We need a steering servo motor for 1/5-scale petrol radio-control cars. Drivers need enough torque to turn wide tyres at a standstill, and a unit that drops into the existing chassis. It runs beside the engine, in grit, splashes, petrol and oil, and shakes constantly. A wheel jammed against a kerb must not burn it out.

Some cars steer by one link, others by two opposed links, so lever arms for both belong in the pack.

We make small geared drives and buy in motors and bearings. We have no gear grinding. Final assembly is by hand, with no selective fitting or trimming.

| Item | Target or limit |
|---|---|
| Volume | 20,000 a year |
| Factory cost | €20 a set |
| Supply | 4.8 to 6 V from the receiver, 24 W at most |
| Stall torque, 6 V | 2.94 N·m (30 kg·cm), at every link point |
| Working torque, intermittent | 1.6 N·m |
| Speed, 6 V | 60° in 0.2 s |
| Travel | ±45° for 1 to 2 ms pulses, ±90° for 0.5 to 2.5 ms |
| Jammed wheel | full torque for 2 s, then protects itself |
| Room | 78 × 33 mm in plan without arms, 68 mm high with one fitted |
| Length below the mounting face | 59 mm at most, apart from the lead's exit |
| Mounting | four M4 screws on 61.7 × 19.3 mm, from posts below |
| Output axis | 14 mm from the middle of the screw pattern, toward the lead end |
| Output end | 17.5 to 18.5 mm above the mounting face |
| Output spline | 17 teeth, 8.2 mm over the tips, M3 thread |
| Single link | M3, 10 to 28 mm from the axis |
| Opposed links | M2.5, at 11.3, 16.3 and 21.3 mm |
| Receiver plug | three poles at 2.54 mm |
| Mass with arms | 190 g at most |
| Sealing | keeps out dust, splashes and fuel; no immersion |

## Design

**1. What a stall does to the output**

Stall torque divided by link radius gives the side load: 2.94 / 0.028 = 105 N at the longest single link, 2.94 / 0.0213 = 138 N at the outer opposed link, and 260 N at 11.3 mm. The shorter the radius, the harder the pull on the bearings.

**2. Reaching 287:1 in a 59 mm body**

A brushed 24 × 27 mm motor gives 15 mN·m at 4 A and runs at 14,400 rpm on 6 V. Output speed must be 300°/s, or 50 rpm, so the ratio can be 288 at most.

- Three stages would save a gear. With the last kept at 39:11, the other two need 9:1 each. A 90-tooth wheel of module 0.4 is 36 mm across, and the case has 26.3 mm inside.
- Four stages, each on its own axis in a row, need 12 + 15 + 13 + 13 + 13 + 12 = 78 mm. The chassis leaves 59 mm.
- Four stages folded onto three axes fit. The output is at x = -14, a middle pin at x = 1, and an end pin at x = 14, directly over the upright motor. Gears 1 and 3 share the middle pin, and gear 2 is a cup that turns over the motor pinion.

The ratio is 55/10 × 53/12 × 40/12 × 39/11 = 287.

At a 3.6 A limit the motor gives 13.5 mN·m. Times 287 that is 3.87 N·m, so the train must reach 76% efficiency, or about 93% a mesh.

**3. Tooth loads choose the metals**

At stall the four wheels carry about 0.074, 0.28, 0.87 and 2.94 N·m on pitch radii of 11, 10.6, 10 and 11.7 mm. The tooth force over face and module shows where strength is needed:

| Wheel | Force | Face × module | Load |
|---|---|---|---|
| First | 6.7 N | 1.3 × 0.4 | 13 MPa |
| Second | 26 N | 1.8 × 0.4 | 36 MPa |
| Third | 87 N | 2.5 × 0.5 | 70 MPa |
| Output | 251 N | 6 × 0.6 | 70 MPa |

A tooth-form factor near 3.5 puts the last two at about 250 MPa at the root. I estimate 1,240 MPa on the last flanks, still to be tested. Brass cannot carry that, so both wheels are 42CrMo4. The first two wheels stay brass, which is cheap to cut and serves the cost aim.

The three steel pinions are 16MnCr5, hobbed and carburised. There is no gear grinding, so each tooth is cut 0.03 mm thin for backlash. Pinions are shifted outward by 0.4 module and wheels inward by the same, which keeps the centres and nearly removes undercut at 10 to 12 teeth.

**4. Holding the output without adding height**

A 9 × 14 × 3 bearing sits in the top cover. A second bearing below the output wheel would need 3.5 mm, and only 2.85 mm is free above the first wheel. So the lower one, 6 × 13 × 3.5, goes inside the wheel's underside, on a hollow post of the gear deck.

The bearing centres are 9.75 mm apart. I allow full torque from 15 mm out. The worst load there for the lower bearing is 2.94 / 0.0163 = 180 N in the double arm's middle hole, taken at the arm's mid-height, 9.85 mm above the upper bearing's centre. The lower bearing then carries 180 × 9.85 / 9.75 + 267 × 8.5 / 9.75, about 415 N in the worst direction. The second term is the tooth load. At the post's thinnest section, 1.75 mm below the load, that bends it to about 39 MPa. Five ribs lead the load into the deck's rim.

**5. Measuring and limiting the angle**

A potentiometer under the output reads the angle through the hollow post. A magnetic sensor would not wear, but it needs a second small circuit board there; the price aim decides. An acetal fork grips the potentiometer's blade without play.

The track covers 220° and the stops allow 190°, so 15° is spare at each end. A hardened 2.5 mm pin in the output wheel meets two buttresses in the top cover at ±95°. At stall it presses with 2.94 / 0.0087 = 338 N on 2.5 × 2.6 mm, or 52 MPa. The controller obeys nothing beyond ±90° and learns stops and neutral at the final test, so nobody trims anything.

**6. Getting heat out while keeping grit out**

The controller allows 3.6 A for 2 s, then 1.3 A. Held there, the 1.5 ohm winding makes 1.3² × 1.5 = 2.5 W. A plastic case would trap it. The middle of the case is therefore aluminium, with a round seat 0.05 mm clear of the motor and nine cooling grooves at that end.

Die casting could make this shape, but the section hardly changes over its 28 mm. An extrusion die costs far less than a casting tool, and only the end faces, a rebate and a lead notch are milled. The motor's seat is bored, as extruding cannot hold its clearance.

The covers and deck are moulded in PA6-GF30. Hard lands set the joint gaps, so hand tightening cannot change the seals' squeeze: 20% at both ends of the aluminium, 25% under the top cover. O-rings seal the shaft and the four screw heads. The rubber is NBR, for petrol and oil.

**7. Arms**

Both arms are moulded PA6-GF30. Their sockets are drafted, so the M3 screw draws them tight on the spline. The single arm has holes at 10.2, 15.6, 22 and 28 mm, with M3 nut pockets at the outer two.

**8. Wiring**

The board lies beside the motor, screwed to the bottom cover. The three-core 22 AWG lead is soldered to it and leaves through a grommet low at the output end. Its three-pole 2.54 mm plug is rated 3 A, with 5 A peaks, which covers 3.6 A for 2 s. Motor and potentiometer have keyed plugs, with enough slack to reach both when the bottom cover is drawn off.

A 5 A fuse sits in the plus line, close to the lead's pads. Without it, a short on the board could set the lead alight beside petrol. It passes the 3.6 A of a stall and must open within 5 s at 10 A. A metre of the lead's core has 0.053 ohm and takes 1.1 J to warm by 1 K, so it gains 10² × 0.053 × 5 / 1.1 = 24 K by then.

**Making**

- Moulded: top cover, deck, bottom cover, both arms, sensor fork. The main walls of covers, deck and arms have draft.
- Extruded, sawn, milled, bored and anodised: centre case.
- Turned and hobbed: all gears. The output gear is also milled and brass plated; the third wheel's hole is broached.
- Turned: three brass bushes.
- Rubber moulded: two seam seals and the grommet.
- Die-cut: label.
- Etched, placed and soldered: control board.
- Bought: motor, potentiometer, bearings, dowels, O-rings, screws, connectors, fuse.

**Assembly**

1. Press the pinions into their wheels and the motor pinion onto its shaft. Press stop pin, fork and lower bearing into the output gear.
2. Fit seal, bush and end pin to the deck. Screw motor and potentiometer beneath it, with thread locker on the motor screws, and lower it into the case.
3. Slide gear 1 into mesh, push the middle pin through, and add gear 2.
4. Lower the output gear in neutral. Gear 3 then passes the flat on its shoulder. Grease.
5. Fit bushes, O-ring and upper bearing to the top cover, lay the cover seal and close.
6. Thread and solder the lead, fit seal and board to the bottom cover, plug in, close, and drive four 2.2 × 40 screws from below, each with its O-ring.
7. Learn stops and neutral, test, stick on the label, and pack with both arms and the horn screw.

For service, the same four screws free both covers. The bearings' inner rings are slip fits, so cover and gears lift off by hand.

**Check**

- Volume: to be tested on the line; the processes above suit it.
- Cost: not costed; parts and labour have to be added up against the €20 before release. Served by the extrusion, brass early wheels, unground pinions, brushed motor and potentiometer.
- Supply: to be tested with the controller's software, whose limit is 3.6 A × 6 V = 21.6 W.
- Stall torque: to be tested; it needs 76% efficiency, and a lower bearing that stands 415 N, which is above some makers' static rating for this size. **Missed at the innermost holes**, 10.2 and 11.3 mm. At 11.3 mm the lower bearing sees about 500 N, beyond its static rating. I allow full torque from 15 mm out and keep the inner holes for lighter steering. To meet the brief, both output bearings must be stronger: the upper one sees 288 × 18.75 / 9.75 + 267 × 1.25 / 9.75, about 590 N, at 10.2 mm. Their size, and the room they take in wheel and cover, have to be worked out.
- Working torque: to be tested for heat. About half of it can be held without a pause, by estimate.
- Speed: **missed by the sum**, and still to be tested. Steady no-load speed gives 0.199 s, which leaves nothing for starting or load. The motor needs a faster winding; it draws more current for the same torque, and 24 W allows 4 A, so 0.199 × 3.6 / 4 = 0.18 s is the best it can give. That leaves 0.02 s for starting and the train's own friction. A rotor of 15 g and 15 mm across, my estimate, loses ½ × 0.015 × 0.0075² × 1,508 / 0.015 = 0.04 s in running up, whatever its winding, so a motor with a lighter rotor has to be found too; steering load is left out, as is usual for servo speeds.
- Travel: ±90° commanded inside ±95° stops; pulse response to be tested once the controller's software is written.
- Jammed wheel: to be tested, but not with this motor. Its winding takes 3.6 × 1.5 = 5.4 V cold, and copper gains 0.39% a kelvin, so 28 K of warming uses up the 6 V and torque falls. The faster winding must have low enough resistance for a hot start.
- Room: met, 70 × 29.5 mm and 61 mm high with the double arm.
- Length below the mounting face: met, 57 mm.
- Mounting, axis and spline: met, with M4 slots on 61.7 × 19.3 mm, the axis 14 mm from their middle, and 17 teeth over 8.2 mm with an M3 thread. The output ends 17.9 mm above the mounting face.
- Link points and plug: met, M3 at 10.2 to 28 mm, M2.5 at 11.3, 16.3 and 21.3 mm, and three poles at 2.54 mm.
- Mass: met by estimate, 168 g.
- Sealing: to be tested. No water rating is claimed.
- Shaking: not shown; screws, plugs and potentiometer need a shaker test.
- No selective fitting: not shown. The moulded post has 0.03 mm of play in its bearing, and the moulding's scatter has to be worked out against that.

There is no brake, so the wheels can turn the servo when power is off. Failsafe is left to the receiver. The fuse guards against a short on the board, not against a lead chafed through ahead of it. That fire risk stays open: the buyer must say whether the receiver's supply is fused, and if it isn't, the lead needs a fuse at its supply end.

**Too weak close in, and too slow**

The model that follows still has the old bearings and the old motor. Both changes hold up its release.

design.py (build123d, millimetres) builds the pieces and their assembly, and ends with product, the parts list, where each made piece names the folder of its shop programs. Its other words: bodies: what moves as one, the first standing still; joins: how the copies of a body hold; joints: a tree, each at 0 in the pose drawn; stops: copies that meet at the end of a range; couples: gears, screws, belts and cables; cables: drawn only; order: each copy with the way it comes from, and how far; show: about six seconds of the product at work; beside: lies by the product; yearly: how many are made in a year; spec: the ratings, loads, sizes and flows of such a product; drives: what moves each axis. Part 1 of 2:

FILE: design.py
"""Large-format steering servo, 30 kg cm, with its two horns and horn screw."""

import math

from build123d import *


# The four case parts share one origin, the middle of the base; +x points to the motor end.
LENGTH, WIDTH, END_R, CORNER_R = 57, 29.5, 31.6, 0.6
END_X = LENGTH / 2 - END_R  # centre of the motor end's curve
CASE_Z, DECK_Z, COVER_Z, ROOF_Z = 4, 32, 34.6, 50
DRAFT = 0.6
WALL, FIT, ROOT_R = 1.6, 0.1, 0.4  # case wall, play round lips and spigots, inside corners of the mouldings
SEAM = 0.7
SEAL_BEAD, SEAL_H, SEAL_GROOVE, LAND_INSET = 0.7, 1.5, 0.5, 1.2  # the bead hugs the land and stands in a groove, squeezed 20%
COVER_CORD, COVER_GLAND_INSET, COVER_GLAND_W, COVER_GLAND_H = 0.6, 0.4, 0.8, 0.45  # squeezed 25% under the top cover
CRUSH, CRUSH_R = 0.1, 0.4  # interference on the diameter, and radius, of the crush ribs in moulded seats

# Axes
OUTPUT_X = -14
MIDDLE_X, MOTOR_X = OUTPUT_X + 15, OUTPUT_X + 28  # the end pin stands over the motor
TRAVEL, COMMAND_TRAVEL = 95, 90  # each way: to the stops, and as far as the board obeys

# Case screws, thread-forming
SCREW_X, SCREW_Y = 23.6, 11.1
SCREW_D, SCREW_L, SCREW_CLEAR, SCREW_PILOT = 2.2, 40, 2.5, 1.8
HEAD_D, HEAD_H, RECESS_W, RECESS_H = 4.2, 1.4, 4.8, 1.5
SCREW_CORD, SCREW_GLAND_D, SCREW_GLAND_H = 0.6, 3.15, 0.8  # O-ring under each head, squeezed 21%
CORNERS = [(i * SCREW_X, j * SCREW_Y) for i in (1, -1) for j in (1, -1)]

# Centre case
GROOVES, GROOVE_PITCH, GROOVE_W, GROOVE_DEPTH = 9, 2.35, 1.7, 0.55
SEAT_D, CHANNEL_POST, CHANNEL_SLIT, REBATE_R = 24.1, 2.7, 1.6, 1.5
REBATE_Z = 30.3
NOTCH_W, NOTCH_H = 7, 3.5  # for the grommet

# Top cover
FLANGE_L, FLANGE_Z, FLANGE_T, FLANGE_R = 70, 39.1, 4.4, 1.8
MOUNT_X, MOUNT_Y, MOUNT_D, MOUNT_SLOT = 30.85, 9.65, 4.7, 4  # for M4 chassis screws
SLOPE_X, SLOPE_STEP, SLOPE_ANGLE = 19.7, 0.9, 28
BEVEL_W, BEVEL_H, ROOF_R, EDGE_R, BREAK_R = 3.7, 4.6, 1.3, 0.5, 0.2
PAD_R, PAD_Z, PAD_TIP_X, PAD_NECK, PAD_BLEND_R, PAD_RAMP, PAD_TAPER = 9.9, 51, 2.9, 4.6, 14, 1.6, 22
BOSS_D, BOSS_Z = 17.4, 51.6
PLINTH_X, PLINTH_L, PLINTH_W, PLINTH_TIP_W, PLINTH_Z, PLINTH_TAPER = 7.4, 14, 23.6, 18.8, 50.9, 35
LABEL_INSET, LABEL_T, LABEL_R = 0.7, 0.2, 1
CEILING_Z, COVER_POST, PILOT_Z = 48, 2, 45.5
STOP_RIB_T, STOP_RIB_L, STOP_TIE_T, STOP_RIB_Z = 3.2, 5.4, 2.4, 42.9  # they bear the stall torque

# Gear deck
PLATE_Z, PLATE_T, LIP_T, LIP_H = 30.5, 1.5, 1.2, 1
POST_PLAY, FIRST_GEAR_SHIFT = 0.03, 0.38  # in the lower bearing; off its place, gear 1 passes between post and tower
POST_D, POST_FLAT, POST_BORE, POST_RIB_T, POST_RIBS = 8, 3.3, 3.3, 1.8, (75, 131, 180, -131, -75)
TOWER_D, TOWER_Z, TOWER_ROOF_Z, TOWER_BOSS_D, TOWER_WINDOW, TOWER_FLAT = 9.4, 39.3, 34.5, 6.4, 1.6, 2.1

# Bottom cover and control board
FLOOR_T = 1.2
BOARD_Z, BOARD_T, BOARD_GAP, BOARD_ENDS, WIRE_WAY = 7, 1.2, 0.7, (-25, -1), 13.2  # the motor's wires rise through the way at its +x end
BOARD_SCREWS, BOARD_HOLE, SCREW_BOSS_D, BOARD_REST_X = [(0, 9.7), (0, -9.7)], 2.4, 4.6, -18
LEAD_PITCH, LEAD_HOLE, SENSOR_PITCH, SENSOR_HOLE, POWER_PITCH, POWER_HOLE = 2.54, 1, 2, 0.75, 2.54, 1.2
SENSOR_SOCKET, MOTOR_SOCKET = (-16, 9.6), (-4.5, 0)
LEAD_PADS = [(-20.5, k * LEAD_PITCH) for k in (-1, 0, 1)]  # ground, plus, signal
SENSOR_PADS = [(SENSOR_SOCKET[0] + k * SENSOR_PITCH, SENSOR_SOCKET[1]) for k in (-1, 0, 1)]  # plus, wiper, ground
MOTOR_PADS = [(MOTOR_SOCKET[0], MOTOR_SOCKET[1] + k * POWER_PITCH / 2) for k in (1, -1)]
FUSE, FUSE_SIZE = (-16, -7), (7.4, 3.1, 2.6)  # in the plus line, clear of the sensor's wires

# Gears: module, teeth, profile shift. Ratio 287
MOTOR_PINION, WHEEL_1 = (0.4, 10, 0.4), (0.4, 55, -0.4)
PINION_1, WHEEL_2 = (0.4, 12, 0.4), (0.4, 53, -0.4)
PINION_2, WHEEL_3 = (0.5, 12, 0.4), (0.5, 40, -0.4)
PINION_3, WHEEL_4 = (0.6, 11, 0.4), (0.6, 39, -0.4)
PRESSURE_ANGLE, BACKLASH = 20, 0.03  # the backlash comes off each tooth
FACE_1, FACE_2, FACE_3, FACE_4 = 1.3, 1.8, 2.5, 6
MOTOR_PINION_Z, GEAR_1_Z, GEAR_2_Z, GEAR_3_Z, OUTPUT_Z = 32.1, 32.35, 34.05, 36.2, 36.5
MOTOR_PINION_H, PINION_1_H, PINION_2_H, PINION_3_H = 2, 3.8, 6.35, 9.5
WHEEL_1_BORE, WHEEL_2_BORE, STUB_BITE = 5, 6, 0.08  # stub teeth bite into the brass wheels' reamed holes like a knurl
STUB_1_D, STUB_2_D, STUB_2_H = WHEEL_1_BORE + STUB_BITE, WHEEL_2_BORE + STUB_BITE, 3.1
STUB_3_D, STUB_3_H, STUB_PRESS = 7, 2.8, 0.015  # the third pinion's stubs key it in the steel wheel's broached hole, and stand proud as its thrust face
CUP_D, CUP_DEPTH, HUB_D, HUB_H, HUB_STEP_D = 10.4, 5.3, 14.5, 7, 10
PIN_D, MIDDLE_SHAFT_L, END_PIN_L, END_PIN_Z = 2.5, 18, 12, 35.5
GEAR_BORE, BUSH_BORE, TOWER_BORE = PIN_D + 0.04, PIN_D + 0.02, PIN_D + 0.06  # the dowels are bought, so the play is in the bore
BUSH_D, BUSH_L, BUSH_FLANGE_D, BUSH_FLANGE_T, BUSH_PRESS, BUSH_Z = 5, 1.5, 6, 0.3, 0.04, 46.15
CHAMFER = 0.3

# Output gear: brass-plated steel, with the 17-tooth spline of 1/5-scale servos
SPLINE_TEETH, SPLINE_D, SPLINE_ROOT_D, SPLINE_ROOT_R, SPLINE_L, SPLINE_Z = 17, 8.2, 7.2, 0.5, 4.8, 57
SPLINE_CHAMFER, COLLAR_Z, COLLAR_H, SINK_D = 0.5, 51.7, 0.6, 4.2
HORN_THREAD, TAP_DRILL, TAP_DEPTH, DRILL_DEPTH = 3, 2.5, 7, 8.5  # M3
NECK_D, SHOULDER_D, SHOULDER_T, SHOULDER_FLAT = 8.6, 10.2, 0.4, 4.55  # in neutral, the third wheel passes the flat
UPPER_BEARING, LOWER_BEARING, UPPER_Z, END_PLAY = (9, 14, 3), (6, 13, 3.5), 46.5, 0.15  # 679 and 618/6, both open
JOURNAL_D, LOWER_SEAT_D = UPPER_BEARING[0] - 0.02, LOWER_BEARING[1] - 0.01  # both inner rings slip on, so the cover and the gear lift off
RELIEF_D, RELIEF_H, SOCKET_W, SOCKET_L, SOCKET_R, SOCKET_DEPTH = 11.2, 0.4, 4.2, 5.2, 1.6, 9.5
DRIVER_L, DRIVER_BASE, DRIVER_PRESS, JAW_W, JAW_T, JAW_GRIP, JAW_LAND, JAW_LEAD = 5.4, 1.5, 0.08, 2.8, 0.9, 0.04, 0.8, 0.6
GATE_WELL_D, GATE_WELL_DEPTH = 3, 0.6  # in the socket's floor, for the stub of the driver's gate
STOP_R, STOP_D, STOP_HOLE, STOP_L, STOP_DEPTH = 8.7, 2.5, 2.48, 8, 5
CORD, GLAND_D, GLAND_H = 1, 10.6, 1.25  # O-ring 9 x 1, squeezed 20%

# Motor and potentiometer
MOTOR_D, MOTOR_L, MOTOR_BOSS_D, MOTOR_SHAFT_D, MOTOR_KNURL_D, MOTOR_SCREW_Y = 24, 27, 6.2, 2, 2.04, 8.5
TAG_Y, TAG_L, MOTOR_WIRE_D = 8.5, 1.8, 1.3
POT_D, POT_H, POT_EAR_Y, POT_EAR_T, POT_SHAFT_D, POT_SHAFT_L, BLADE_T, BLADE_L, SHORT_SCREW_L = 13, 6.5, 9, 1, 3, 13.5, 2, 4.5, 6.5
POT_TAG_Y, POT_TAG_L, POT_Z = -4, 3, PLATE_Z - 0.2  # it bears on its ears alone
SENSOR_FLOOR, SENSOR_PLUG_H, MOTOR_FLOOR, MOTOR_PLUG_H = 1.2, 6.8, 3.2, 12.7  # the sockets' floors, and the plugs on them

# Lead and grommet
WIRE_D, WIRE_Z = 1.4, 5.7
# Points and directions of the lead's middle core
LEAD_PATH = [((-44, 3.4, 5.4), (-1, 0.26, -0.03)), ((-60, 5.8, 4.7), (-1, 0.03, -0.05)), ((-83, 5.3, 3.3), (-1, -0.08, -0.06)), ((-99, 2.5, 2.2), (-1, -0.28, -0.06))]
# Slack that lets both plugs be reached with the bottom cover drawn off: points and directions in (y, z), and of the +y motor wire
SENSOR_LOOP = [((-4, 12.6), (0, -1)), ((-0.6, 9.4), (1, 0)), ((2.8, 12.6), (0, 1)), ((2.8, 17.4), (0, 1)), ((6.2, 20.6), (1, 0))]
MOTOR_LOOP = [((9, 6.6, 2.1), (-1, -0.4, 0)), ((3.3, 5.3, 2), (-1, -0.1, 0)), ((-0.2, 5, 5.5), (0, 0, 1)), ((0.2, 5, 12), (0, 0.1, 1)), ((0.2, 8, 24), (0, 0, 1)), ((-2.2, 4.6, 28.2), (-0.57, -0.82, 0))]
GROMMET_FLANGE, GROMMET_TAIL, GROMMET_SQUEEZE = 1, 3.5, 0.2

# Horns
HORN_GRIP, HORN_SOCKET_H, HORN_MOUTH_D, HORN_HOLE = 0.03, 4.6, 9, 3.2  # the socket for the 17-tooth spline is free at its mouth and tight at its floor
DOUBLE_HUB_D, DOUBLE_H, DOUBLE_ARM_Z, DOUBLE_ARM_T, DOUBLE_TIP_R = 12.3, 8.6, 3.8, 3.3, 3.4
DOUBLE_HOLES, DOUBLE_HOLE_D, CROWN_L, CROWN_FOOT_L, SEAT_BORE, SEAT_DEPTH = (11.3, 16.3, 21.3), 2.6, 7, 16, 6.4, 2.4
SINGLE_HUB_D, SINGLE_HEAD_R, SINGLE_TIP_R, SINGLE_ARM_Z, SINGLE_ARM_T = 13, 7.1, 4.8, 2.5, 4.2
SINGLE_HOLES, SINGLE_HOLE_D = (10.2, 15.6, 22, 28), 3.3
NUT_AF, NUT_DEPTH, NUT_RIM_W, NUT_RIM_H = 5.6, 2, 8.2, 1.6  # pockets for M3 nuts, ISO 4032
HORN_SCREW_L, HORN_SCREW_HEAD = 6, (5.5, 1.7)

UP = (Align.CENTER, Align.CENTER, Align.MIN)
DOWN = (Align.CENTER, Align.CENTER, Align.MAX)


def level(z, x=0):
    return Plane.XY.offset(z).shift_origin((x, 0, z))


def polar(radius, angle):
    return radius * math.cos(angle), radius * math.sin(angle)


def tan(degrees):
    return math.tan(math.radians(degrees))


def plan(inset=0, corner=CORNER_R):
    """The case from above: flat sides and curved ends."""
    y = WIDTH / 2 - inset
    x, tip = END_X + math.sqrt((END_R - inset) ** 2 - y**2), LENGTH / 2 - inset
    with BuildSketch() as outline:
        with BuildLine():
            for side in (1, -1):
                ThreePointArc((side * x, -y), (side * tip, 0), (side * x, y))
                Line((-x, side * y), (x, side * y))
        make_face()
        if corner:
            fillet(outline.vertices(), corner)
    return outline.sketch


def room(inset, post, corner=0.5):
    """The inside of the case, less a post of that radius round each case screw."""
    block = 12
    with BuildSketch() as outline:
        add(plan(inset, 0))
        with GridLocations(2 * (SCREW_X - post) + block, 2 * (SCREW_Y - post) + block, 2, 2):
            RectangleRounded(block, block, post, mode=Mode.SUBTRACT)
        if corner:
            fillet([v for v in outline.vertices() if abs(v.Y) > WIDTH / 2 - inset - 0.01 or abs(v.X) > SCREW_X + 0.01], corner)
    return outline.sketch


def tip_d(gear):
    module, teeth, shift = gear
    return module * (teeth + 2 + 2 * shift)


def gear_outline(gear, outside=None, thinner=0):
    """Involute teeth, the first on +x. outside: the diameter that stub teeth are turned down to."""
    module, teeth, shift = gear
    alpha, pitch = math.radians(PRESSURE_ANGLE), module * teeth / 2
    base, root, tip = pitch * math.cos(alpha), pitch + module * (shift - 1.25), (outside or tip_d(gear)) / 2
    thickness = module * (math.pi / 2 + 2 * shift * math.tan(alpha)) - BACKLASH - thinner

    def half(radius):
        angle = math.acos(min(base / radius, 1))
        return thickness / (2 * pitch) + math.tan(alpha) - alpha - math.tan(angle) + angle

    start = max(base, root)
    radii, step, edges = (start, start + 0.4 * (tip - start), tip), 2 * math.pi / teeth, []
    for k in range(teeth):
        rise, fall = ([polar(r, k * step + side * half(r)) for r in radii] for side in (-1, 1))
        foot, next_foot = polar(root, k * step + half(start)), polar(root, (k + 1) * step - half(start))
        edges += [Edge.make_three_point_arc(*rise), Edge.make_three_point_arc(*fall)]
        edges += [Edge.make_three_point_arc(rise[2], polar(tip, k * step), fall[2])]
        edges += [Edge.make_three_point_arc(foot, polar(root, (k + 0.5) * step), next_foot)]
        if base > root:
            edges += [Edge.make_line(fall[0], foot), Edge.make_line(next_foot, polar(base, (k + 1) * step - half(base)))]
    face = Face(Wire(edges))
    return Sketch([face if face.normal_at().Z > 0 else -face])


def stub_hole(pinion, stub_d):
    """The broached hole that grips a pinion's stub teeth."""
    return gear_outline(pinion, stub_d - 2 * STUB_PRESS, 2 * STUB_PRESS)


def spline_grooves(play=0):
    """The spline's right-angled grooves, with round roots."""
    side = 2.4
    with BuildSketch() as grooves:
        with PolarLocations(SPLINE_ROOT_D / 2 + play + SPLINE_ROOT_R + (side / 2 - SPLINE_ROOT_R) * math.sqrt(2), SPLINE_TEETH):
            RectangleRounded(side, side, SPLINE_ROOT_R, rotation=45)
    return grooves.sketch


def drafted(outline, z0, z1, angle=DRAFT, x=0):
    """The outline at height z0, drawn up or down to z1 with its sides leaning in by the angle."""
    solids = []
    for face in (level(z0, x) * outline).faces():
        with BuildPart() as prism:
            extrude(face, z1 - z0, dir=(0, 0, 1))
            draft([f for f in prism.faces() if abs(f.normal_at().Z) < 0.5], level(z0), angle if z1 > z0 else -angle)
        solids += prism.solids()
    return Part(solids)


def pocket(outline, z0, z1, angle=-DRAFT, x=0):
    """A moulded hollow with its floor at z0, rounded into its walls."""
    with BuildPart() as hollow:
        add(drafted(outline, z0, z1, angle, x))
        fillet(hollow.edges().group_by(Axis.Z)[0 if z1 > z0 else -1], ROOT_R)
    return hollow.part


def spigot(outline, z0, z1):
    """A lip that enters the next case part, with a lead-in at z1."""
    with BuildPart() as lip:
        add(drafted(outline, z0, z1, 2))
        chamfer(lip.edges().group_by(Axis.Z)[-1 if z1 > z0 else 0], CHAMFER)
    return lip.part


def disc(d):
    return Sketch([Face(Wire.make_circle(d / 2))])


def ribbed(d):
    """A moulded bearing seat: the whole wall bears, and six crush ribs take up the moulding's scatter."""
    with BuildSketch() as seat:
        Circle(d / 2)
        with PolarLocations((d - CRUSH) / 2 + CRUSH_R, 6):
            Circle(CRUSH_R, mode=Mode.SUBTRACT)
    return seat.sketch


def band(inset, width):
    """A strip along the case's outline."""
    with BuildSketch() as strip:
        add(plan(inset, width + CORNER_R))
        add(plan(inset + width), mode=Mode.SUBTRACT)
    return strip.sketch


def seal_groove():
    return band(LAND_INSET - SEAL_BEAD - FIT / 2, SEAL_BEAD + FIT / 2)


def land_gaps():
    """Each screw hole opens into the seal's groove, so that no thin fin is left between them."""
    with BuildSketch() as gaps:
        for x, y in CORNERS:
            with Locations(Location((x, y), math.degrees(math.atan2(y, x - math.copysign(1, x) * END_X)))):
                Rectangle(SCREW_CLEAR / 2 + SEAL_BEAD, SCREW_D, align=(Align.MIN, Align.CENTER))
    return gaps.sketch


def section(points, x=0):
    """A half section of (radius, height) points, for a revolve about z."""
    with BuildSketch(Plane.XZ.shift_origin((x, 0, 0))) as half:
        Polygon(*points, align=None)
    return half.sketch


def case_section(seat_d=SEAT_D):
    """The extrusion: cooling grooves, the motor's seat, the room for the board, and four screw channels."""
    with BuildSketch() as hollow:
        add(room(WALL, CHANNEL_POST, REBATE_R))
        with Locations((MOTOR_X, 0)):
            Circle(SEAT_D / 2 + WALL, mode=Mode.SUBTRACT)
            Rectangle(LENGTH, WIDTH, align=(Align.MIN, Align.CENTER), mode=Mode.SUBTRACT)
        fillet(hollow.vertices().group_by(Axis.X)[-1], 1)
    with BuildSketch() as profile:
        add(plan())
        spread = math.degrees(GROOVE_PITCH / END_R) * (GROOVES - 1)
        with Locations((END_X, 0)), PolarLocations(END_R, GROOVES, -spread / 2, spread, endpoint=True):
            RectangleRounded(2 * GROOVE_DEPTH, GROOVE_W, 0.3, mode=Mode.SUBTRACT)
        add(hollow.sketch, mode=Mode.SUBTRACT)
        with Locations((MOTOR_X, 0)):
            Circle(seat_d / 2, mode=Mode.SUBTRACT)
        for x, y in CORNERS:
            inward = math.degrees(math.atan2(-y, math.copysign(MOTOR_X, x) - x))
            with Locations(Location((x, y), inward)):
                Circle(SCREW_CLEAR / 2, mode=Mode.SUBTRACT)
                Rectangle(4, CHANNEL_SLIT, align=(Align.MIN, Align.CENTER), mode=Mode.SUBTRACT)
    return profile.sketch


def make_centre_case():
    with BuildPart() as case:
        extrude(level(CASE_Z) * case_section(), DECK_Z - CASE_Z, dir=(0, 0, 1))
        # Rebate for the deck's plate
        extrude(level(REBATE_Z) * room(WALL, CHANNEL_POST, REBATE_R), DECK_Z, dir=(0, 0, 1), mode=Mode.SUBTRACT)
        with Locations((-LENGTH / 2, 0, CASE_Z)):
            Box(4 * WALL, NOTCH_W, NOTCH_H, align=UP, mode=Mode.SUBTRACT)
    return case.part


def pad_outline():
    """The raised pad: round the output, narrowing toward the label."""
    blend_y = PAD_NECK + PAD_BLEND_R
    blend_x = math.sqrt((PAD_R + PAD_BLEND_R) ** 2 - blend_y**2)
    share, tip = PAD_R / (PAD_R + PAD_BLEND_R), PAD_TIP_X + PAD_RAMP - OUTPUT_X
    x, y, tip_y = blend_x * share, blend_y * share, blend_y - math.sqrt(PAD_BLEND_R**2 - (tip - blend_x) ** 2)
    with BuildSketch() as pad:
        with BuildLine():
            ThreePointArc((x, y), (-PAD_R, 0), (x, -y))
            ThreePointArc((x, -y), (blend_x, -PAD_NECK), (tip, -tip_y))
            Line((tip, -tip_y), (tip, tip_y))
            ThreePointArc((tip, tip_y), (blend_x, PAD_NECK), (x, y))
        make_face()
    return pad.sketch


def plinth_outline(inset=0):
    """The top of the label's plinth, from its wide edge; an inset gives the label or its recess."""
    lean = (PLINTH_W - PLINTH_TIP_W) / 2 / PLINTH_L
    corners = [(x, PLINTH_W / 2 - lean * x - inset * math.hypot(1, lean)) for x in (inset, PLINTH_L - inset)]
    with BuildSketch() as plinth:
        Polygon(*[(x, -y) for x, y in corners], *corners[::-1], align=None)
        fillet(plinth.vertices().group_by(Axis.X)[-1], 2.9 - inset)
        fillet(plinth.vertices().group_by(Axis.X)[0], LABEL_R if inset else 0.6)
    return plinth.sketch


def flange_outline():
    with BuildSketch() as flanges:
        RectangleRounded(FLANGE_L, WIDTH, FLANGE_R)
        with GridLocations(2 * MOUNT_X, 2 * MOUNT_Y, 2, 2):
            Circle(MOUNT_D / 2, mode=Mode.SUBTRACT)
        with GridLocations(FLANGE_L, 2 * MOUNT_Y, 2, 2):
            Rectangle(FLANGE_L - 2 * MOUNT_X, MOUNT_SLOT, mode=Mode.SUBTRACT)
        mouths = [v for v in flanges.vertices() if abs(v.X) > FLANGE_L / 2 - 0.01 and abs(v.Y) < MOUNT_Y + MOUNT_SLOT / 2 + 0.01]
        fillet(mouths, EDGE_R)
    return flanges.sketch


def flange_pocket():
    with BuildSketch() as outline:
        RectangleRounded((FLANGE_L - LENGTH) / 2 - WALL - 0.6, 2 * (MOUNT_Y - WALL) - MOUNT_D, 1)
    return outline.sketch


def roof_cuts(drop=0):
    """What the stepped slope over the motor and the conical bevel at the cable end take off the roof, or off the ceiling that lies so far below it."""
    top, reach, lean = ROOF_Z - drop, 12, BEVEL_W / BEVEL_H
    rim = END_R - BEVEL_W - drop * (math.hypot(1, lean) - lean)
    start, step = (SLOPE_X - drop, 0) if drop else (SLOPE_X, SLOPE_STEP)
    with BuildPart() as cuts:
        with BuildSketch(Plane.XZ):
            foot = (start + 0.6 * step, top - step)
            Polygon((start - 1.2, top + 2), foot, (foot[0] + reach, foot[1] - reach * tan(SLOPE_ANGLE)), (foot[0] + reach, top + 2), align=None)
        extrude(amount=WIDTH, both=True)
        bevel = section([(-rim, top), (-rim, top + 2), (-rim - reach * lean, top + 2), (-rim - reach * lean, top - reach)], -END_X)
        axis = Axis((-END_X, 0, 0), (0, 0, 1))
        revolve(bevel.rotate(axis, -45), axis, 90)
    return cuts.part


def gear_room():
    """The hollow of the top cover, with the bosses and stop ribs that stand in it."""
    lip, play = 0.6, 0.05
    with BuildSketch() as ribs:  # at each end of its travel the stop pin beds in the hollow end of a buttress, which is tied to the wall
        for side in (1, -1):
            end = Rot(Z=side * (180 - TRAVEL)) * Pos(STOP_R, 0)
            with Locations(end * Pos(-STOP_D / 2 - play, -side * (lip + STOP_RIB_L / 2))):
                Rectangle(STOP_RIB_T, STOP_RIB_L, align=(Align.MIN, Align.CENTER))
            with Locations(end * Pos(0, -side * (lip + STOP_TIE_T / 2))):
                Rectangle(WIDTH / 2 - STOP_R, STOP_TIE_T, align=(Align.MIN, Align.CENTER))
            with Locations(end * Pos(0, side * play)):
                Circle(STOP_D / 2 + play, mode=Mode.SUBTRACT)
    with BuildPart() as hollow:
        add(drafted(room(WALL, COVER_POST, 0.8), COVER_Z, CEILING_Z))
        fillet(hollow.edges().group_by(Axis.Z)[-1], ROOT_R)
        add(roof_cuts(ROOF_Z - CEILING_Z), mode=Mode.SUBTRACT)
        add(drafted(disc(BOSS_D), UPPER_Z, ROOF_Z, -DRAFT, OUTPUT_X), mode=Mode.SUBTRACT)
        for x in (MIDDLE_X, MOTOR_X):
            add(drafted(disc(BUSH_D + 2 * WALL), BUSH_Z, ROOF_Z, -DRAFT, x), mode=Mode.SUBTRACT)
        add(drafted(ribs.sketch, STOP_RIB_Z, ROOF_Z, -DRAFT, OUTPUT_X), mode=Mode.SUBTRACT)
    return hollow.part


def output_pad():
    """The pad with its ramp, and the round boss on it."""
    with BuildPart() as pad:
        add(drafted(pad_outline(), PAD_Z, ROOF_Z - 0.2, -PAD_TAPER, OUTPUT_X))
        fillet(pad.faces().sort_by(Axis.Z)[-1].edges().filter_by(GeomType.CIRCLE), BREAK_R)
        with BuildSketch(Plane.XZ):
            end = PAD_TIP_X + 2 * PAD_RAMP
            Polygon((PAD_TIP_X, PAD_Z), (end, 2 * ROOF_Z - PAD_Z), (end, PAD_Z), align=None)
        extrude(amount=WIDTH, both=True, mode=Mode.SUBTRACT)
        add(drafted(disc(BOSS_D), PAD_Z, BOSS_Z, 5, OUTPUT_X))
        fillet(pad.edges().sort_by(Axis.Z)[-1], BREAK_R)
    return pad.part


def label_plinth():
    with BuildPart() as plinth:
        add(drafted(plinth_outline(), PLINTH_Z, CEILING_Z - 1.1, -PLINTH_TAPER, PLINTH_X))
        fillet(plinth.faces().sort_by(Axis.Z)[-1].edges(), EDGE_R)
        extrude(level(PLINTH_Z, PLINTH_X) * plinth_outline(LABEL_INSET - 2 * FIT), -LABEL_T, mode=Mode.SUBTRACT)
    return plinth.part


def make_top_cover():
    bearing_top = UPPER_Z + UPPER_BEARING[2]
    with BuildPart() as cover:
        # Walls and roof; the mould parts at the flanges' underside
        add(drafted(plan(corner=0), FLANGE_Z, ROOF_Z))
        add(roof_cuts(), mode=Mode.SUBTRACT)
        fillet(cover.faces().sort_by(Axis.Z)[-1].edges().filter_by(Axis.X), ROOF_R)
        fillet(cover.edges().filter_by(Axis.Y).sort_by_distance((SLOPE_X, 0, ROOF_Z - 2 * SLOPE_STEP))[0], 2 * EDGE_R)
        slopes = [f for f in cover.faces() if abs(f.center().X) > SLOPE_X and 0.3 < f.normal_at().Z < 0.95]
        rims = [e for f in slopes for e in f.edges() if sum(e in g.edges() for g in slopes) == 1]
        fillet(rims + [e for e in cover.edges() if abs(e.tangent_at().Z) > 0.99], EDGE_R)
        flanges = drafted(flange_outline(), FLANGE_Z, FLANGE_Z + FLANGE_T)
        add(flanges.solid().fillet(BREAK_R, flanges.faces().sort_by(Axis.Z)[-1].edges()))
        add(drafted(plan(), FLANGE_Z, COVER_Z))
        add(output_pad())
        add(label_plinth())
        fillet([e for e in cover.edges(Select.NEW) if e.center().Z > FLANGE_Z], ROOT_R)
        # Gear room, pockets under the flanges, bearing seat, O-ring gland, bush seats, screw pilots
        add(gear_room(), mode=Mode.SUBTRACT)
        for side in (1, -1):
            add(pocket(flange_pocket(), FLANGE_Z + FLANGE_T - 2, FLANGE_Z, -2, side * (LENGTH + FLANGE_L - 2) / 4), mode=Mode.SUBTRACT)
        extrude(level(UPPER_Z, OUTPUT_X) * ribbed(UPPER_BEARING[1]), UPPER_BEARING[2], mode=Mode.SUBTRACT)
        for d, z in ((UPPER_BEARING[1] - 2 * CRUSH, UPPER_Z), (GLAND_D - 2 * CRUSH, bearing_top)):
            with Locations((OUTPUT_X, 0, z)):
                Cone(d / 2 + CHAMFER, d / 2, CHAMFER, align=UP, mode=Mode.SUBTRACT)
        with Locations((OUTPUT_X, 0, UPPER_Z)):
            Cylinder(GLAND_D / 2, bearing_top + GLAND_H - UPPER_Z, align=UP, mode=Mode.SUBTRACT)
            Cylinder(UPPER_BEARING[0] / 2 + 0.2, BOSS_Z - UPPER_Z, align=UP, mode=Mode.SUBTRACT)
        with Locations((MIDDLE_X, 0, BUSH_Z), (MOTOR_X, 0, BUSH_Z)):
            Cylinder((BUSH_D - BUSH_PRESS) / 2, BUSH_L + FIT, align=UP, mode=Mode.SUBTRACT)
        for x, pin_top in ((MIDDLE_X, REBATE_Z + MIDDLE_SHAFT_L), (MOTOR_X, END_PIN_Z + END_PIN_L)):
            with Locations((x, 0, BUSH_Z)):
                Cylinder(PIN_D / 2 + 0.2, pin_top + 0.45 - BUSH_Z, align=UP, mode=Mode.SUBTRACT)
        for x, y in CORNERS:
            add(Pos(x, y) * drafted(disc(SCREW_PILOT), COVER_Z, PILOT_Z, 0.5), mode=Mode.SUBTRACT)
    return cover.part


def flatted(d, flat):
    """A circle with a flat on its -x side."""
    with BuildSketch() as outline:
        Circle(d / 2)
        with Locations((-flat, 0)):
            Rectangle(d, d, align=(Align.MAX, Align.CENTER), mode=Mode.SUBTRACT)
    return outline.sketch


def tower_core():
    """The hollow of the deck's tower: the motor's pilot hole, and the window toward the first wheel."""
    with BuildSketch() as hollow:
        with Locations((-TOWER_WINDOW, 0)):
            Rectangle(1.1, TOWER_D, align=(Align.MAX, Align.CENTER))
        Circle((MOTOR_BOSS_D + FIT) / 2)
    return drafted(hollow.sketch, PLATE_Z, TOWER_ROOF_Z, DRAFT, MOTOR_X)


def make_gear_deck():
    """A tray that plugs into the centre case."""
    floor, ledge = PLATE_Z + PLATE_T, COVER_Z - 1.2
    inset, post, pot_z = WALL + FIT, CHANNEL_POST + FIT, POT_Z - POT_H + POT_EAR_T
    with BuildSketch() as ribs:
        with Locations(*[Pos(OUTPUT_X, 0) * Rot(Z=angle) for angle in POST_RIBS]):
            Rectangle(WIDTH, POST_RIB_T, align=(Align.MIN, Align.CENTER))
        add(room(inset + LIP_T / 2, COVER_POST + LIP_T / 2), mode=Mode.INTERSECT)
    with BuildPart() as deck:
        add(drafted(plan(), DECK_Z + SEAM, COVER_Z))
        add(drafted(plan(LAND_INSET), DECK_Z + SEAM, DECK_Z))  # lands on the case, so the seal's squeeze is fixed
        for outline in (seal_groove(), land_gaps()):
            extrude(level(DECK_Z) * outline, SEAM + SEAL_GROOVE, dir=(0, 0, 1), mode=Mode.SUBTRACT)
        for outline in (band(COVER_GLAND_INSET, COVER_GLAND_W), land_gaps()):
            extrude(level(COVER_Z) * outline, COVER_GLAND_H, dir=(0, 0, -1), mode=Mode.SUBTRACT)
        add(spigot(room(inset, post, REBATE_R), DECK_Z, PLATE_Z))
        add(spigot(room(inset, COVER_POST + FIT, 0.8), COVER_Z, COVER_Z + LIP_H))
        add(drafted(room(inset + LIP_T - FIT, COVER_POST + LIP_T), ledge, COVER_Z + LIP_H, -DRAFT), mode=Mode.SUBTRACT)
        add(pocket(room(inset + LIP_T + FIT, post + LIP_T, 0), floor, ledge), mode=Mode.SUBTRACT)
        # Hollow post for the lower bearing, flat toward the first wheel; five ribs lead its load into the rim
        add(drafted(Rot(Z=180) * flatted(POST_D, POST_FLAT), OUTPUT_Z, floor, -DRAFT, OUTPUT_X))
        add(drafted(ribs.sketch, floor - ROOT_R, COVER_Z + LIP_H))
        with BuildPart() as seat:
            extrude(level(OUTPUT_Z, OUTPUT_X) * disc(LOWER_BEARING[0] - POST_PLAY), LOWER_BEARING[2] - FIT)
            chamfer(seat.edges().sort_by(Axis.Z)[-1], CHAMFER)
        # Tower over the motor pinion, open toward the first wheel, which carries the end pin
        add(drafted(flatted(TOWER_D, TOWER_FLAT), floor, TOWER_ROOF_Z + 1.3, DRAFT, MOTOR_X))
        add(drafted(flatted(TOWER_BOSS_D, TOWER_FLAT), floor, TOWER_Z, DRAFT, MOTOR_X))
        add(tower_core(), mode=Mode.SUBTRACT)
        extrude(level(END_PIN_Z, MOTOR_X) * disc(TOWER_BORE), TOWER_Z - END_PIN_Z, mode=Mode.SUBTRACT)
        # Seat and screw bosses for the potentiometer
        add(drafted(disc(POT_D + 2 * LIP_T), PLATE_Z, PLATE_Z - 2, 1, OUTPUT_X))
        for y in (POT_EAR_Y, -POT_EAR_Y):
            add(Pos(0, y) * drafted(disc(SCREW_BOSS_D), PLATE_Z, pot_z, DRAFT, OUTPUT_X))
            add(Pos(0, y) * drafted(disc(SCREW_PILOT), pot_z, PLATE_Z + 0.7, 0.5, OUTPUT_X), mode=Mode.SUBTRACT)
        add(drafted(disc(POT_D + FIT), PLATE_Z, pot_z, -DRAFT, OUTPUT_X), mode=Mode.SUBTRACT)
        add(drafted(disc(POST_BORE), OUTPUT_Z + LOWER_BEARING[2], PLATE_Z, -0.5, OUTPUT_X), mode=Mode.SUBTRACT)
        # Through holes: middle bush, motor screws, case screws
        with BuildSketch(level(PLATE_Z)):
            with Locations((MIDDLE_X, 0)):
                Circle((BUSH_D - BUSH_PRESS) / 2)
            with Locations((MOTOR_X, MOTOR_SCREW_Y), (MOTOR_X, -MOTOR_SCREW_Y)):
                Circle(1.1)
        extrude(amount=PLATE_T, mode=Mode.SUBTRACT)
        with BuildSketch(level(DECK_Z)):
            with Locations(*CORNERS):
                Circle(SCREW_CLEAR / 2)
        extrude(amount=COVER_Z - DECK_Z, mode=Mode.SUBTRACT)
    return deck.part


def board_outline(inset=0):
    """It fills the case beside the motor's seat, with an ear for a screw on each side of it."""
    gap, (rear, front) = BOARD_GAP + inset, BOARD_ENDS
    with BuildSketch() as outline:
        add(room(WALL + gap, CHANNEL_POST + gap, 0))
        with Locations((rear + inset, 0)):
            Rectangle(BOARD_SCREWS[0][0] + SCREW_BOSS_D / 2 + 1 - rear - 2 * inset, WIDTH, align=(Align.MIN, Align.CENTER), mode=Mode.INTERSECT)
        with Locations((MOTOR_X, 0)):
            Circle(SEAT_D / 2 + WALL + gap, mode=Mode.SUBTRACT)
        with Locations((front - inset, 0)):
            RectangleRounded(WIDTH, WIRE_WAY + 2 * inset, 1 + inset, align=(Align.MIN, Align.CENTER), mode=Mode.SUBTRACT)
    return outline.sketch


def make_bottom_cover():
    rim = CASE_Z - SEAM
    with BuildSketch() as lip:  # enters the case round the board's half, and leaves a gap for the grommet
        add(room(WALL + FIT, CHANNEL_POST + FIT, REBATE_R))
        Rectangle(LENGTH, WIDTH, align=(Align.MIN, Align.CENTER), mode=Mode.SUBTRACT)
        Rectangle(LENGTH, NOTCH_W + 2 * GROMMET_FLANGE + 0.4, mode=Mode.SUBTRACT)
    with BuildSketch() as supports:
        with Locations(*BOARD_SCREWS):
            Circle(SCREW_BOSS_D / 2)
        for x in (BOARD_SCREWS[0][0], BOARD_REST_X):
            with Locations((x, 0)), GridLocations(0, WIDTH - 2 * (WALL + BOARD_GAP) - LIP_T, 1, 2):
                Rectangle(2 * LIP_T, LIP_T)
    with BuildPart() as cover:
        add(drafted(plan(), rim, 0, 1))
        fillet(cover.edges().group_by(Axis.Z)[0], BREAK_R)
        add(drafted(plan(LAND_INSET), rim, CASE_Z))  # lands on the case, so the seal's squeeze is fixed
        for outline in (seal_groove(), land_gaps()):
            extrude(level(CASE_Z) * outline, SEAM + SEAL_GROOVE, dir=(0, 0, -1), mode=Mode.SUBTRACT)
        add(spigot(lip.sketch, CASE_Z, CASE_Z + LIP_H))
        # Room for the motor's end and its wires; two screw bosses and two rests for the board, tied to the walls
        add(pocket(room(WALL + FIT + LIP_T, CHANNEL_POST + LIP_T), FLOOR_T, CASE_Z + LIP_H), mode=Mode.SUBTRACT)
        add(drafted(disc(MOTOR_D + 0.3), rim, CASE_Z, -DRAFT, MOTOR_X), mode=Mode.SUBTRACT)
        add(drafted(supports.sketch, BOARD_Z, FLOOR_T, -DRAFT))
        for x, y in BOARD_SCREWS:
            add(Pos(x, y) * drafted(disc(SCREW_PILOT), BOARD_Z, FLOOR_T - FIT, 0.5), mode=Mode.SUBTRACT)
            with Locations((x, y, BOARD_Z)):
                Cone(SCREW_PILOT / 2 - FIT, SCREW_CLEAR / 2, CHAMFER + FIT, align=DOWN, mode=Mode.SUBTRACT)
        # Recesses for the screw heads, open to the ends, and glands for their O-rings
        with BuildSketch():
            with GridLocations(2 * SCREW_X + RECESS_W, 2 * SCREW_Y, 2, 2):
                SlotCenterToCenter(RECESS_W, RECESS_W)
        extrude(amount=RECESS_H, mode=Mode.SUBTRACT)
        with Locations(*CORNERS):
            Cylinder(SCREW_GLAND_D / 2, RECESS_H + SCREW_GLAND_H, align=UP, mode=Mode.SUBTRACT)
            Cylinder(SCREW_CLEAR / 2, CASE_Z, align=UP, mode=Mode.SUBTRACT)
    return cover.part


def cord_seal(inset, width, height):
    """A ring of rounded cord along the case's outline."""
    with BuildPart() as seal:
        extrude(band(inset, width), height / 2, both=True)
        fillet(seal.faces().filter_by(Plane.XY).edges(), 0.45 * width)
    return seal.part


def make_seam_seal():
    """A bead that seals, and a skirt that fills the seam; origin in the middle of the seam.

    40 Shore A: soft enough that the covers do not bow between the screws.
    """
    with BuildPart() as seal:
        with BuildSketch():
            add(plan(FIT / 2))
            add(plan(LAND_INSET - SEAL_BEAD / 2), mode=Mode.SUBTRACT)
        extrude(amount=(SEAM - FIT) / 2, both=True)
        with Locations((0, 0, SEAL_GROOVE / 2)):
            add(cord_seal(LAND_INSET - SEAL_BEAD, SEAL_BEAD, SEAL_H))
    return seal.part


def lead_slot(x):
    with BuildSketch(Plane.YZ.offset(x)) as slot:
        with Locations((0, WIRE_Z)):
            Rectangle(2 * WIRE_D, WIRE_D / 3)
            with GridLocations(WIRE_D, 0, 3, 1):
                Circle((WIRE_D - GROMMET_SQUEEZE) / 2)
    return slot.sketch


def make_grommet():
    """Its waist is squeezed in the case's notch between two flanges, and its slot grips each core of the lead."""
    face, height = -LENGTH / 2, NOTCH_H + GROMMET_FLANGE
    with BuildPart() as grommet:
        with BuildSketch(level(CASE_Z, face)):
            with Locations((WALL / 2 + FIT, 0)):
                RectangleRounded(WALL + 2 * GROMMET_FLANGE + 0.4, NOTCH_W + 2 * GROMMET_FLANGE, 0.5)
        extrude(amount=height)
        with BuildSketch(level(CASE_Z)):
            add(plan())
            add(plan(WALL), mode=Mode.SUBTRACT)
        extrude(amount=height, mode=Mode.SUBTRACT)
        with BuildSketch(level(CASE_Z, face)):
            with Locations(((WALL - GROMMET_TAIL) / 2, 0)):
                RectangleRounded(GROMMET_TAIL + WALL + 2 * GROMMET_FLANGE, NOTCH_W + 2 * GROMMET_SQUEEZE, 0.5)
        extrude(amount=NOTCH_H + GROMMET_SQUEEZE)
        extrude(lead_slot(face), 2 * GROMMET_TAIL, both=True, mode=Mode.SUBTRACT)
    return grommet.part


def make_label():
    with BuildPart() as label:
        extrude(plinth_outline(LABEL_INSET), LABEL_T)
    return label.part


def make_control_board():
    """Bare, with the holes for its screws, the lead and the two sockets."""
    with BuildPart() as board:
        with BuildSketch():
            add(board_outline())
            for d, places in ((BOARD_HOLE, BOARD_SCREWS), (LEAD_HOLE, LEAD_PADS), (SENSOR_HOLE, SENSOR_PADS), (POWER_HOLE, MOTOR_PADS)):
                with Locations(*places):
                    Circle(d / 2, mode=Mode.SUBTRACT)
        extrude(amount=BOARD_T)
    return board.part


def make_motor_pinion():
    with BuildPart() as pinion:
        extrude(gear_outline(MOTOR_PINION), MOTOR_PINION_H)
        Cylinder(MOTOR_SHAFT_D / 2, MOTOR_PINION_H, align=UP, mode=Mode.SUBTRACT)
    return pinion.part


def stub_pinion(gear, height, stub_d, stub_h):
    """A steel pinion whose lower teeth are turned down to stubs, with a lead-in."""
    tip = tip_d(gear) / 2 + 1
    with BuildPart() as pinion:
        extrude(gear_outline(gear), height)
        revolve(section([(stub_d / 2 - 0.2, 0), (tip, 0), (tip, stub_h), (stub_d / 2, stub_h), (stub_d / 2, 0.2)]), Axis.Z, mode=Mode.SUBTRACT)
        Cylinder(GEAR_BORE / 2, height, align=UP, mode=Mode.SUBTRACT)
    return pinion.part


def make_first_pinion():
    return stub_pinion(PINION_1, PINION_1_H, STUB_1_D, FACE_1)


def make_second_pinion():
    return stub_pinion(PINION_2, PINION_2_H, STUB_2_D, STUB_2_H)


def make_third_pinion():
    return stub_pinion(PINION_3, PINION_3_H, STUB_3_D, STUB_3_H)


def make_first_wheel():
    with BuildPart() as wheel:
        extrude(gear_outline(WHEEL_1), FACE_1)
        Cylinder(WHEEL_1_BORE / 2, FACE_1, align=UP, mode=Mode.SUBTRACT)
    return wheel.part


def make_third_wheel():
    with BuildPart() as wheel:
        extrude(gear_outline(WHEEL_3), FACE_3)
        extrude(stub_hole(PINION_3, STUB_3_D), FACE_3, mode=Mode.SUBTRACT)
    return wheel.part


def hub_profile():
    """The second wheel's hub from the wheel's top face upward, as (radius, height)."""
    hub, step, top = HUB_D / 2, HUB_STEP_D / 2, CUP_DEPTH + STUB_2_H
    return [(hub, FACE_2), (hub, HUB_H - CHAMFER), (hub - CHAMFER, HUB_H), (step, HUB_H), (step, top - CHAMFER), (step - CHAMFER, top)]


def make_second_wheel():
    """A cup over the deck's tower, whose stepped hub lifts the pinion to the third gear."""
    height = CUP_DEPTH + STUB_2_H
    with BuildPart() as wheel:
        extrude(gear_outline(WHEEL_2), FACE_2)
        revolve(section([(0, FACE_2), *hub_profile(), (0, height)]), Axis.Z)
        Cylinder(CUP_D / 2, CUP_DEPTH, align=UP, mode=Mode.SUBTRACT)
        Cylinder(WHEEL_2_BORE / 2, height, align=UP, mode=Mode.SUBTRACT)
    return wheel.part


def output_profile():
    """The output shaft from the wheel's top face upward, as (radius, height) from the wheel's underside."""
    top, seat, collar = SPLINE_Z - OUTPUT_Z, UPPER_Z - END_PLAY - OUTPUT_Z, COLLAR_Z - OUTPUT_Z
    neck, shoulder, journal, spline = NECK_D / 2, SHOULDER_D / 2, JOURNAL_D / 2, SPLINE_D / 2
    return [
        (neck, FACE_4), (neck, seat - SHOULDER_T), (shoulder, seat - SHOULDER_T), (shoulder, seat), (journal, seat),
        (journal, collar), (spline, collar + COLLAR_H), (spline, top - SPLINE_CHAMFER), (spline - SPLINE_CHAMFER, top),
    ]


def make_output_gear():
    top, seat = SPLINE_Z - OUTPUT_Z, LOWER_SEAT_D / 2
    with BuildPart() as gear:
        extrude(gear_outline(WHEEL_4), FACE_4)
        revolve(section([(0, FACE_4), *output_profile(), (0, top)]), Axis.Z)
        extrude(level(top) * spline_grooves(), -SPLINE_L, mode=Mode.SUBTRACT)
        with Locations((SHOULDER_FLAT, 0, FACE_4)):
            Box(SHOULDER_D, SHOULDER_D, top, align=(Align.MIN, Align.CENTER, Align.MIN), mode=Mode.SUBTRACT)
        # Tapped hole for the horn screw
        drill, thread = TAP_DRILL / 2, HORN_THREAD / 2
        hole = [(SINK_D / 2, 0), (thread, SINK_D / 2 - thread), (thread, TAP_DEPTH), (drill, TAP_DEPTH), (drill, DRILL_DEPTH), (0, DRILL_DEPTH + drill * tan(31)), (0, 0)]
        revolve(section([(r, top - depth) for r, depth in hole]), Axis.Z, mode=Mode.SUBTRACT)
        # Seat of the lower bearing, socket for the sensor driver, hole for the stop pin
        Cylinder(seat, LOWER_BEARING[2], align=UP, mode=Mode.SUBTRACT)
        Cone(seat + CHAMFER, seat, CHAMFER, align=UP, mode=Mode.SUBTRACT)
        Cylinder(RELIEF_D / 2, LOWER_BEARING[2] + RELIEF_H, align=UP, mode=Mode.SUBTRACT)
        with BuildSketch():
            RectangleRounded(SOCKET_L, SOCKET_W, SOCKET_R)
        extrude(amount=SOCKET_DEPTH, mode=Mode.SUBTRACT)
        Cylinder(GATE_WELL_D / 2, SOCKET_DEPTH + GATE_WELL_DEPTH, align=UP, mode=Mode.SUBTRACT)
        with Locations((-STOP_R, 0)):
            Cylinder(STOP_HOLE / 2, FACE_4, align=UP, mode=Mode.SUBTRACT)
    return gear.part


def make_sensor_driver():
    """A fork whose base is pressed into the output gear.

    Its jaws are 0.08 tight on the potentiometer's blade, which holds 2.8 mN m without play, and they yield if the blade is off centre.
    Origin on the base's end; the jaws point to -x.
    """
    back, face, grip = BLADE_T / 2 + JAW_T, BLADE_T / 2 + FIT, BLADE_T / 2 - JAW_GRIP
    mouth, land = JAW_LEAD - DRIVER_L, JAW_LEAD + JAW_LAND - DRIVER_L
    with BuildPart() as driver:
        with BuildSketch(Plane.YZ):
            RectangleRounded(SOCKET_W + DRIVER_PRESS, SOCKET_L + DRIVER_PRESS, SOCKET_R + DRIVER_PRESS / 2)
        extrude(amount=-DRIVER_BASE)
        chamfer(driver.edges().group_by(Axis.X)[-1], BREAK_R)
        with BuildSketch():
            Polygon((-DRIVER_BASE, back), (-DRIVER_L, back), (-DRIVER_L, grip + JAW_LEAD), (mouth, grip), (land, grip), (land + JAW_LEAD, face), (-DRIVER_BASE, face), align=None)
            mirror(about=Plane.XZ)
        extrude(amount=JAW_W / 2, both=True)
    return driver.part

def make_bush():
    """Its seat is knurled. The flange is the gears' thrust face, so they keep the bush in too. Origin under the flange."""
    r, bore = BUSH_D / 2, BUSH_BORE / 2
    outline = [(bore, -BUSH_L), (r - 0.2, -BUSH_L), (r, 0.2 - BUSH_L), (r, 0), (BUSH_FLANGE_D / 2, 0), (BUSH_FLANGE_D / 2, BUSH_FLANGE_T), (bore, BUSH_FLANGE_T)]
    with BuildPart() as bush:
        revolve(section(outline), Axis.Z)
    return bush.part


def tapered_arm(head_r, tip_r, reach):
    """Two circles on the x axis and their common tangents."""
    angle = math.acos((head_r - tip_r) / reach)
    (x0, y0), (x1, y1) = polar(head_r, angle), polar(tip_r, angle)
    with BuildSketch() as arm:
        with BuildLine():
            ThreePointArc((x0, y0), (-head_r, 0), (x0, -y0))
            Line((x0, -y0), (reach + x1, -y1))
            ThreePointArc((reach + x1, -y1), (reach + tip_r, 0), (reach + x1, y1))
            Line((reach + x1, y1), (x0, y0))
        make_face()
    return arm.sketch


def horn_socket():
    """Drafted, so that the horn screw draws it tight on the spline, with a lead-in."""
    with BuildSketch() as floor:
        Circle(SPLINE_D / 2 - HORN_GRIP)
        add(spline_grooves(-HORN_GRIP), mode=Mode.SUBTRACT)
    lead = (HORN_MOUTH_D - SPLINE_ROOT_D) / 2 + FIT
    with BuildPart() as socket:
        add(drafted(floor.sketch, HORN_SOCKET_H, 0, -DRAFT))
        Cone(HORN_MOUTH_D / 2, HORN_MOUTH_D / 2 - lead, lead, align=UP)
    return socket.part


def make_double_horn():
    top, reach = DOUBLE_ARM_Z + DOUBLE_ARM_T, DOUBLE_HOLES[-1]
    with BuildSketch() as arms:
        for turn in (0, 180):
            add(tapered_arm(DOUBLE_HUB_D / 2, DOUBLE_TIP_R, reach), rotation=turn)
    with BuildPart() as horn:
        add(drafted(arms.sketch, DOUBLE_ARM_Z, top))
        # Crown over the hub: ramps along the arms, bevelled sides
        with BuildPart():
            add(drafted(arms.sketch, top, DOUBLE_H, 30))
            with BuildSketch(Plane.XZ):
                Polygon((-CROWN_FOOT_L / 2, top), (CROWN_FOOT_L / 2, top), (CROWN_L / 2, DOUBLE_H), (-CROWN_L / 2, DOUBLE_H), align=None)
            extrude(amount=DOUBLE_HUB_D, both=True, mode=Mode.INTERSECT)
        add(drafted(disc(DOUBLE_HUB_D - FIT), DOUBLE_ARM_Z, 0))
        add(horn_socket(), mode=Mode.SUBTRACT)
        with Locations((0, 0, DOUBLE_H)):
            CounterBoreHole(HORN_HOLE / 2, SEAT_BORE / 2, SEAT_DEPTH)
        chamfer(horn.edges().filter_by_position(Axis.Z, DOUBLE_H - SEAT_DEPTH - FIT, DOUBLE_H - SEAT_DEPTH + FIT).sort_by(SortBy.LENGTH)[0], CHAMFER)
        for x in DOUBLE_HOLES:
            for side in (1, -1):
                add(drafted(disc(DOUBLE_HOLE_D), DOUBLE_ARM_Z, top, -0.5, side * x), mode=Mode.SUBTRACT)
    return horn.part


def make_single_horn():
    top, (inner, outer) = SINGLE_ARM_Z + SINGLE_ARM_T, SINGLE_HOLES[-2:]
    with BuildSketch() as rim:
        with Locations(((inner + outer) / 2, 0)):
            SlotCenterToCenter(outer - inner, NUT_RIM_W)
    with BuildPart() as horn:
        add(drafted(tapered_arm(SINGLE_HEAD_R, SINGLE_TIP_R, outer), SINGLE_ARM_Z, top))
        fillet(horn.edges().group_by(Axis.Z)[-1], 0.7)
        add(drafted(disc(SINGLE_HUB_D), SINGLE_ARM_Z, 0))
        fillet(horn.edges(Select.LAST).filter_by(GeomType.CIRCLE).sort_by(Axis.Z)[-1], ROOT_R)
        add(drafted(rim.sketch, top, top + NUT_RIM_H, 2))
        fillet(horn.edges().group_by(Axis.Z)[-1], BREAK_R)
        with BuildSketch(level(top + NUT_RIM_H)):
            with Locations((inner, 0), (outer, 0)):
                RegularPolygon(NUT_AF / 2, 6, major_radius=False, rotation=30)
            with Locations(((inner + outer) / 2, 0)):
                Rectangle(outer - inner, NUT_AF * tan(30))
        extrude(amount=-NUT_DEPTH, mode=Mode.SUBTRACT)
        add(horn_socket(), mode=Mode.SUBTRACT)
        Cylinder(HORN_HOLE / 2, top, align=UP, mode=Mode.SUBTRACT)
        for x in SINGLE_HOLES:
            add(drafted(disc(SINGLE_HOLE_D), SINGLE_ARM_Z, top, -0.5, x), mode=Mode.SUBTRACT)
    return horn.part


# Bought parts, to their catalogue sizes


def pan_screw(d, length, head_d, head_h):
    """Cross-recessed; origin under the head."""
    with BuildPart() as screw:
        Cylinder(d / 2, length, align=DOWN)
        chamfer(screw.edges().sort_by(Axis.Z)[0], d / 8)
        Cylinder(head_d / 2, head_h, align=UP)
        fillet(screw.edges().sort_by(Axis.Z)[-1], 0.55 * head_h)
        with BuildSketch(level(head_h)):
            for turn in (0, 90):
                Rectangle(0.5 * head_d, 0.12 * head_d, rotation=turn)
        extrude(amount=-0.6 * head_h, mode=Mode.SUBTRACT)
    return screw.part


def dowel(d, length):
    with BuildPart() as pin:
        Cylinder(d / 2, length, align=UP)
        chamfer(pin.edges().filter_by(GeomType.CIRCLE), d / 10)
    return pin.part


def inner_ring(bore, outside, width):
    with BuildPart() as ring:
        Cylinder(bore / 2 + 0.15 * (outside - bore), width, align=UP)
        Cylinder(bore / 2, width, align=UP, mode=Mode.SUBTRACT)
    return ring.part


def outer_ring(bore, outside, width):
    race, land, r = bore / 2 + 0.15 * (outside - bore) + 0.04, outside / 2 - 0.15 * (outside - bore), outside / 2
    with BuildPart() as ring:
        revolve(section([(race, 0.2), (land, 0.2), (land, 0), (r, 0), (r, width), (land, width), (land, width - 0.2), (race, width - 0.2)]), Axis.Z)
    return ring.part


def o_ring(bore, cord):
    with BuildPart() as ring:
        Torus((bore + cord) / 2, cord / 2)
    return ring.part


def make_cover_seal():
    """A stock O-ring, as it lies in the deck's groove."""
    return cord_seal(COVER_GLAND_INSET + (COVER_GLAND_W - COVER_CORD) / 2, COVER_CORD, COVER_CORD)


def make_motor():
    """Origin on the front face; the tags stand in a plastic end bell."""
    with BuildPart() as motor:
        Cylinder(MOTOR_D / 2, MOTOR_L, align=DOWN)
        fillet(motor.edges().sort_by(Axis.Z)[-1], 0.8)
        Cylinder(MOTOR_BOSS_D / 2, 1.3, align=UP)
        with Locations((0, 0, -MOTOR_L)):
            Cylinder(MOTOR_BOSS_D / 2, 1.5, align=DOWN)
            with GridLocations(0, 2 * TAG_Y, 1, 2):
                Box(1.7, 0.3, TAG_L, align=DOWN)
        with Locations((0, 0, 1.3)):
            Cylinder(MOTOR_SHAFT_D / 2 + 0.02, MOTOR_L, align=DOWN, mode=Mode.SUBTRACT)
        with GridLocations(0, 2 * MOTOR_SCREW_Y, 1, 2):
            Cylinder(1, 3.5, align=DOWN, mode=Mode.SUBTRACT)
    return motor.part


def make_motor_shaft():
    """Its end is knurled for the pinion."""
    with BuildPart() as shaft:
        with Locations((0, 0, MOTOR_PINION_Z - PLATE_Z)):
            Cylinder(MOTOR_SHAFT_D / 2, MOTOR_L + 0.25, align=DOWN)
            Cylinder(MOTOR_KNURL_D / 2, MOTOR_PINION_H, align=UP)
    return shaft.part


def make_potentiometer():
    """Origin on the front face; two ears and three tags at the back."""
    with BuildPart() as pot:
        Cylinder(POT_D / 2, POT_H, align=DOWN)
        with BuildSketch(level(-POT_H)):
            SlotCenterToCenter(2 * POT_EAR_Y, 4.5, rotation=90)
            with GridLocations(0, 2 * POT_EAR_Y, 1, 2):
                Circle(SCREW_CLEAR / 2, mode=Mode.SUBTRACT)
        extrude(amount=POT_EAR_T)
        with Locations((0, POT_TAG_Y, -POT_H)), GridLocations(SENSOR_PITCH, 0, 3, 1):
            Box(1, 0.3, POT_TAG_L, align=DOWN)
        Cylinder(POT_SHAFT_D / 2 + 0.02, POT_H - 2, align=DOWN, mode=Mode.SUBTRACT)
    return pot.part


def make_potentiometer_shaft():
    """Ends in a blade with two flats."""
    with BuildPart() as shaft:
        with Locations((0, 0, POT_SHAFT_L)):
            Cylinder(POT_SHAFT_D / 2, POT_SHAFT_L + POT_H - 2.05, align=DOWN)
            with GridLocations(0, BLADE_T + POT_SHAFT_D, 1, 2):
                Box(POT_SHAFT_D, POT_SHAFT_D, BLADE_L, align=DOWN, mode=Mode.SUBTRACT)
        chamfer(shaft.edges().group_by(Axis.Z)[-1], CHAMFER)
    return shaft.part


def make_plug():
    """Three sockets at 2.54 mm, keyed by two chamfers; the wires enter at the origin's end."""
    with BuildPart() as plug:
        Box(14, 3 * LEAD_PITCH + 0.2, 2.6, align=(Align.MAX, Align.CENTER, Align.MIN))
        chamfer(plug.edges().filter_by(Axis.X).group_by(Axis.Z)[-1], 0.6)
        with Locations((-14, 0, 1.3)), GridLocations(0, LEAD_PITCH, 1, 3):
            Box(12, 0.9, 0.9, mode=Mode.SUBTRACT)
    return plug.part


def header_pins(pitch, count, d, z0, z1):
    with BuildPart() as pins:
        with Locations((0, 0, z0)), GridLocations(pitch, 0, count, 1):
            Cylinder(d / 2, z1 - z0, align=UP)
    return pins.part


def make_sensor_socket():
    """JST PH, three poles, with a slot for the plug's key. Sockets and plugs have their origin on the board, at the middle of the pins."""
    with BuildPart() as socket:
        with Locations((0, -0.55)):
            Box(7.9, 4.5, 6, align=UP)
        with Locations((0, -0.55, SENSOR_FLOOR)):
            Box(6.9, 3.5, 6, align=UP, mode=Mode.SUBTRACT)
        with Locations((0, 1.5, SENSOR_FLOOR)):
            Box(3, 1, 6, align=UP, mode=Mode.SUBTRACT)
        add(header_pins(SENSOR_PITCH, 3, 0.7, -3.4, 5.2))
    return socket.part


def make_sensor_plug():
    with BuildPart() as plug:
        with Locations((0, -0.55, SENSOR_FLOOR)):
            Box(6.7, 3.3, SENSOR_PLUG_H, align=UP)
        with Locations((0, 1.3, SENSOR_FLOOR)):
            Box(2.8, 0.6, SENSOR_PLUG_H, align=UP)
        add(header_pins(SENSOR_PITCH, 3, 0.67, 0, 5.5), mode=Mode.SUBTRACT)
    return plug.part


def make_motor_socket():
    """Molex KK 254, two poles, with the wall that keys the plug."""
    with BuildPart() as socket:
        Box(2 * POWER_PITCH, 5.8, MOTOR_FLOOR, align=UP)
        with Locations((0, -2.5)):
            Box(POWER_PITCH, 0.8, 11.7, align=UP)
        add(header_pins(POWER_PITCH, 2, 0.9, -3.4, 10.7))
    return socket.part
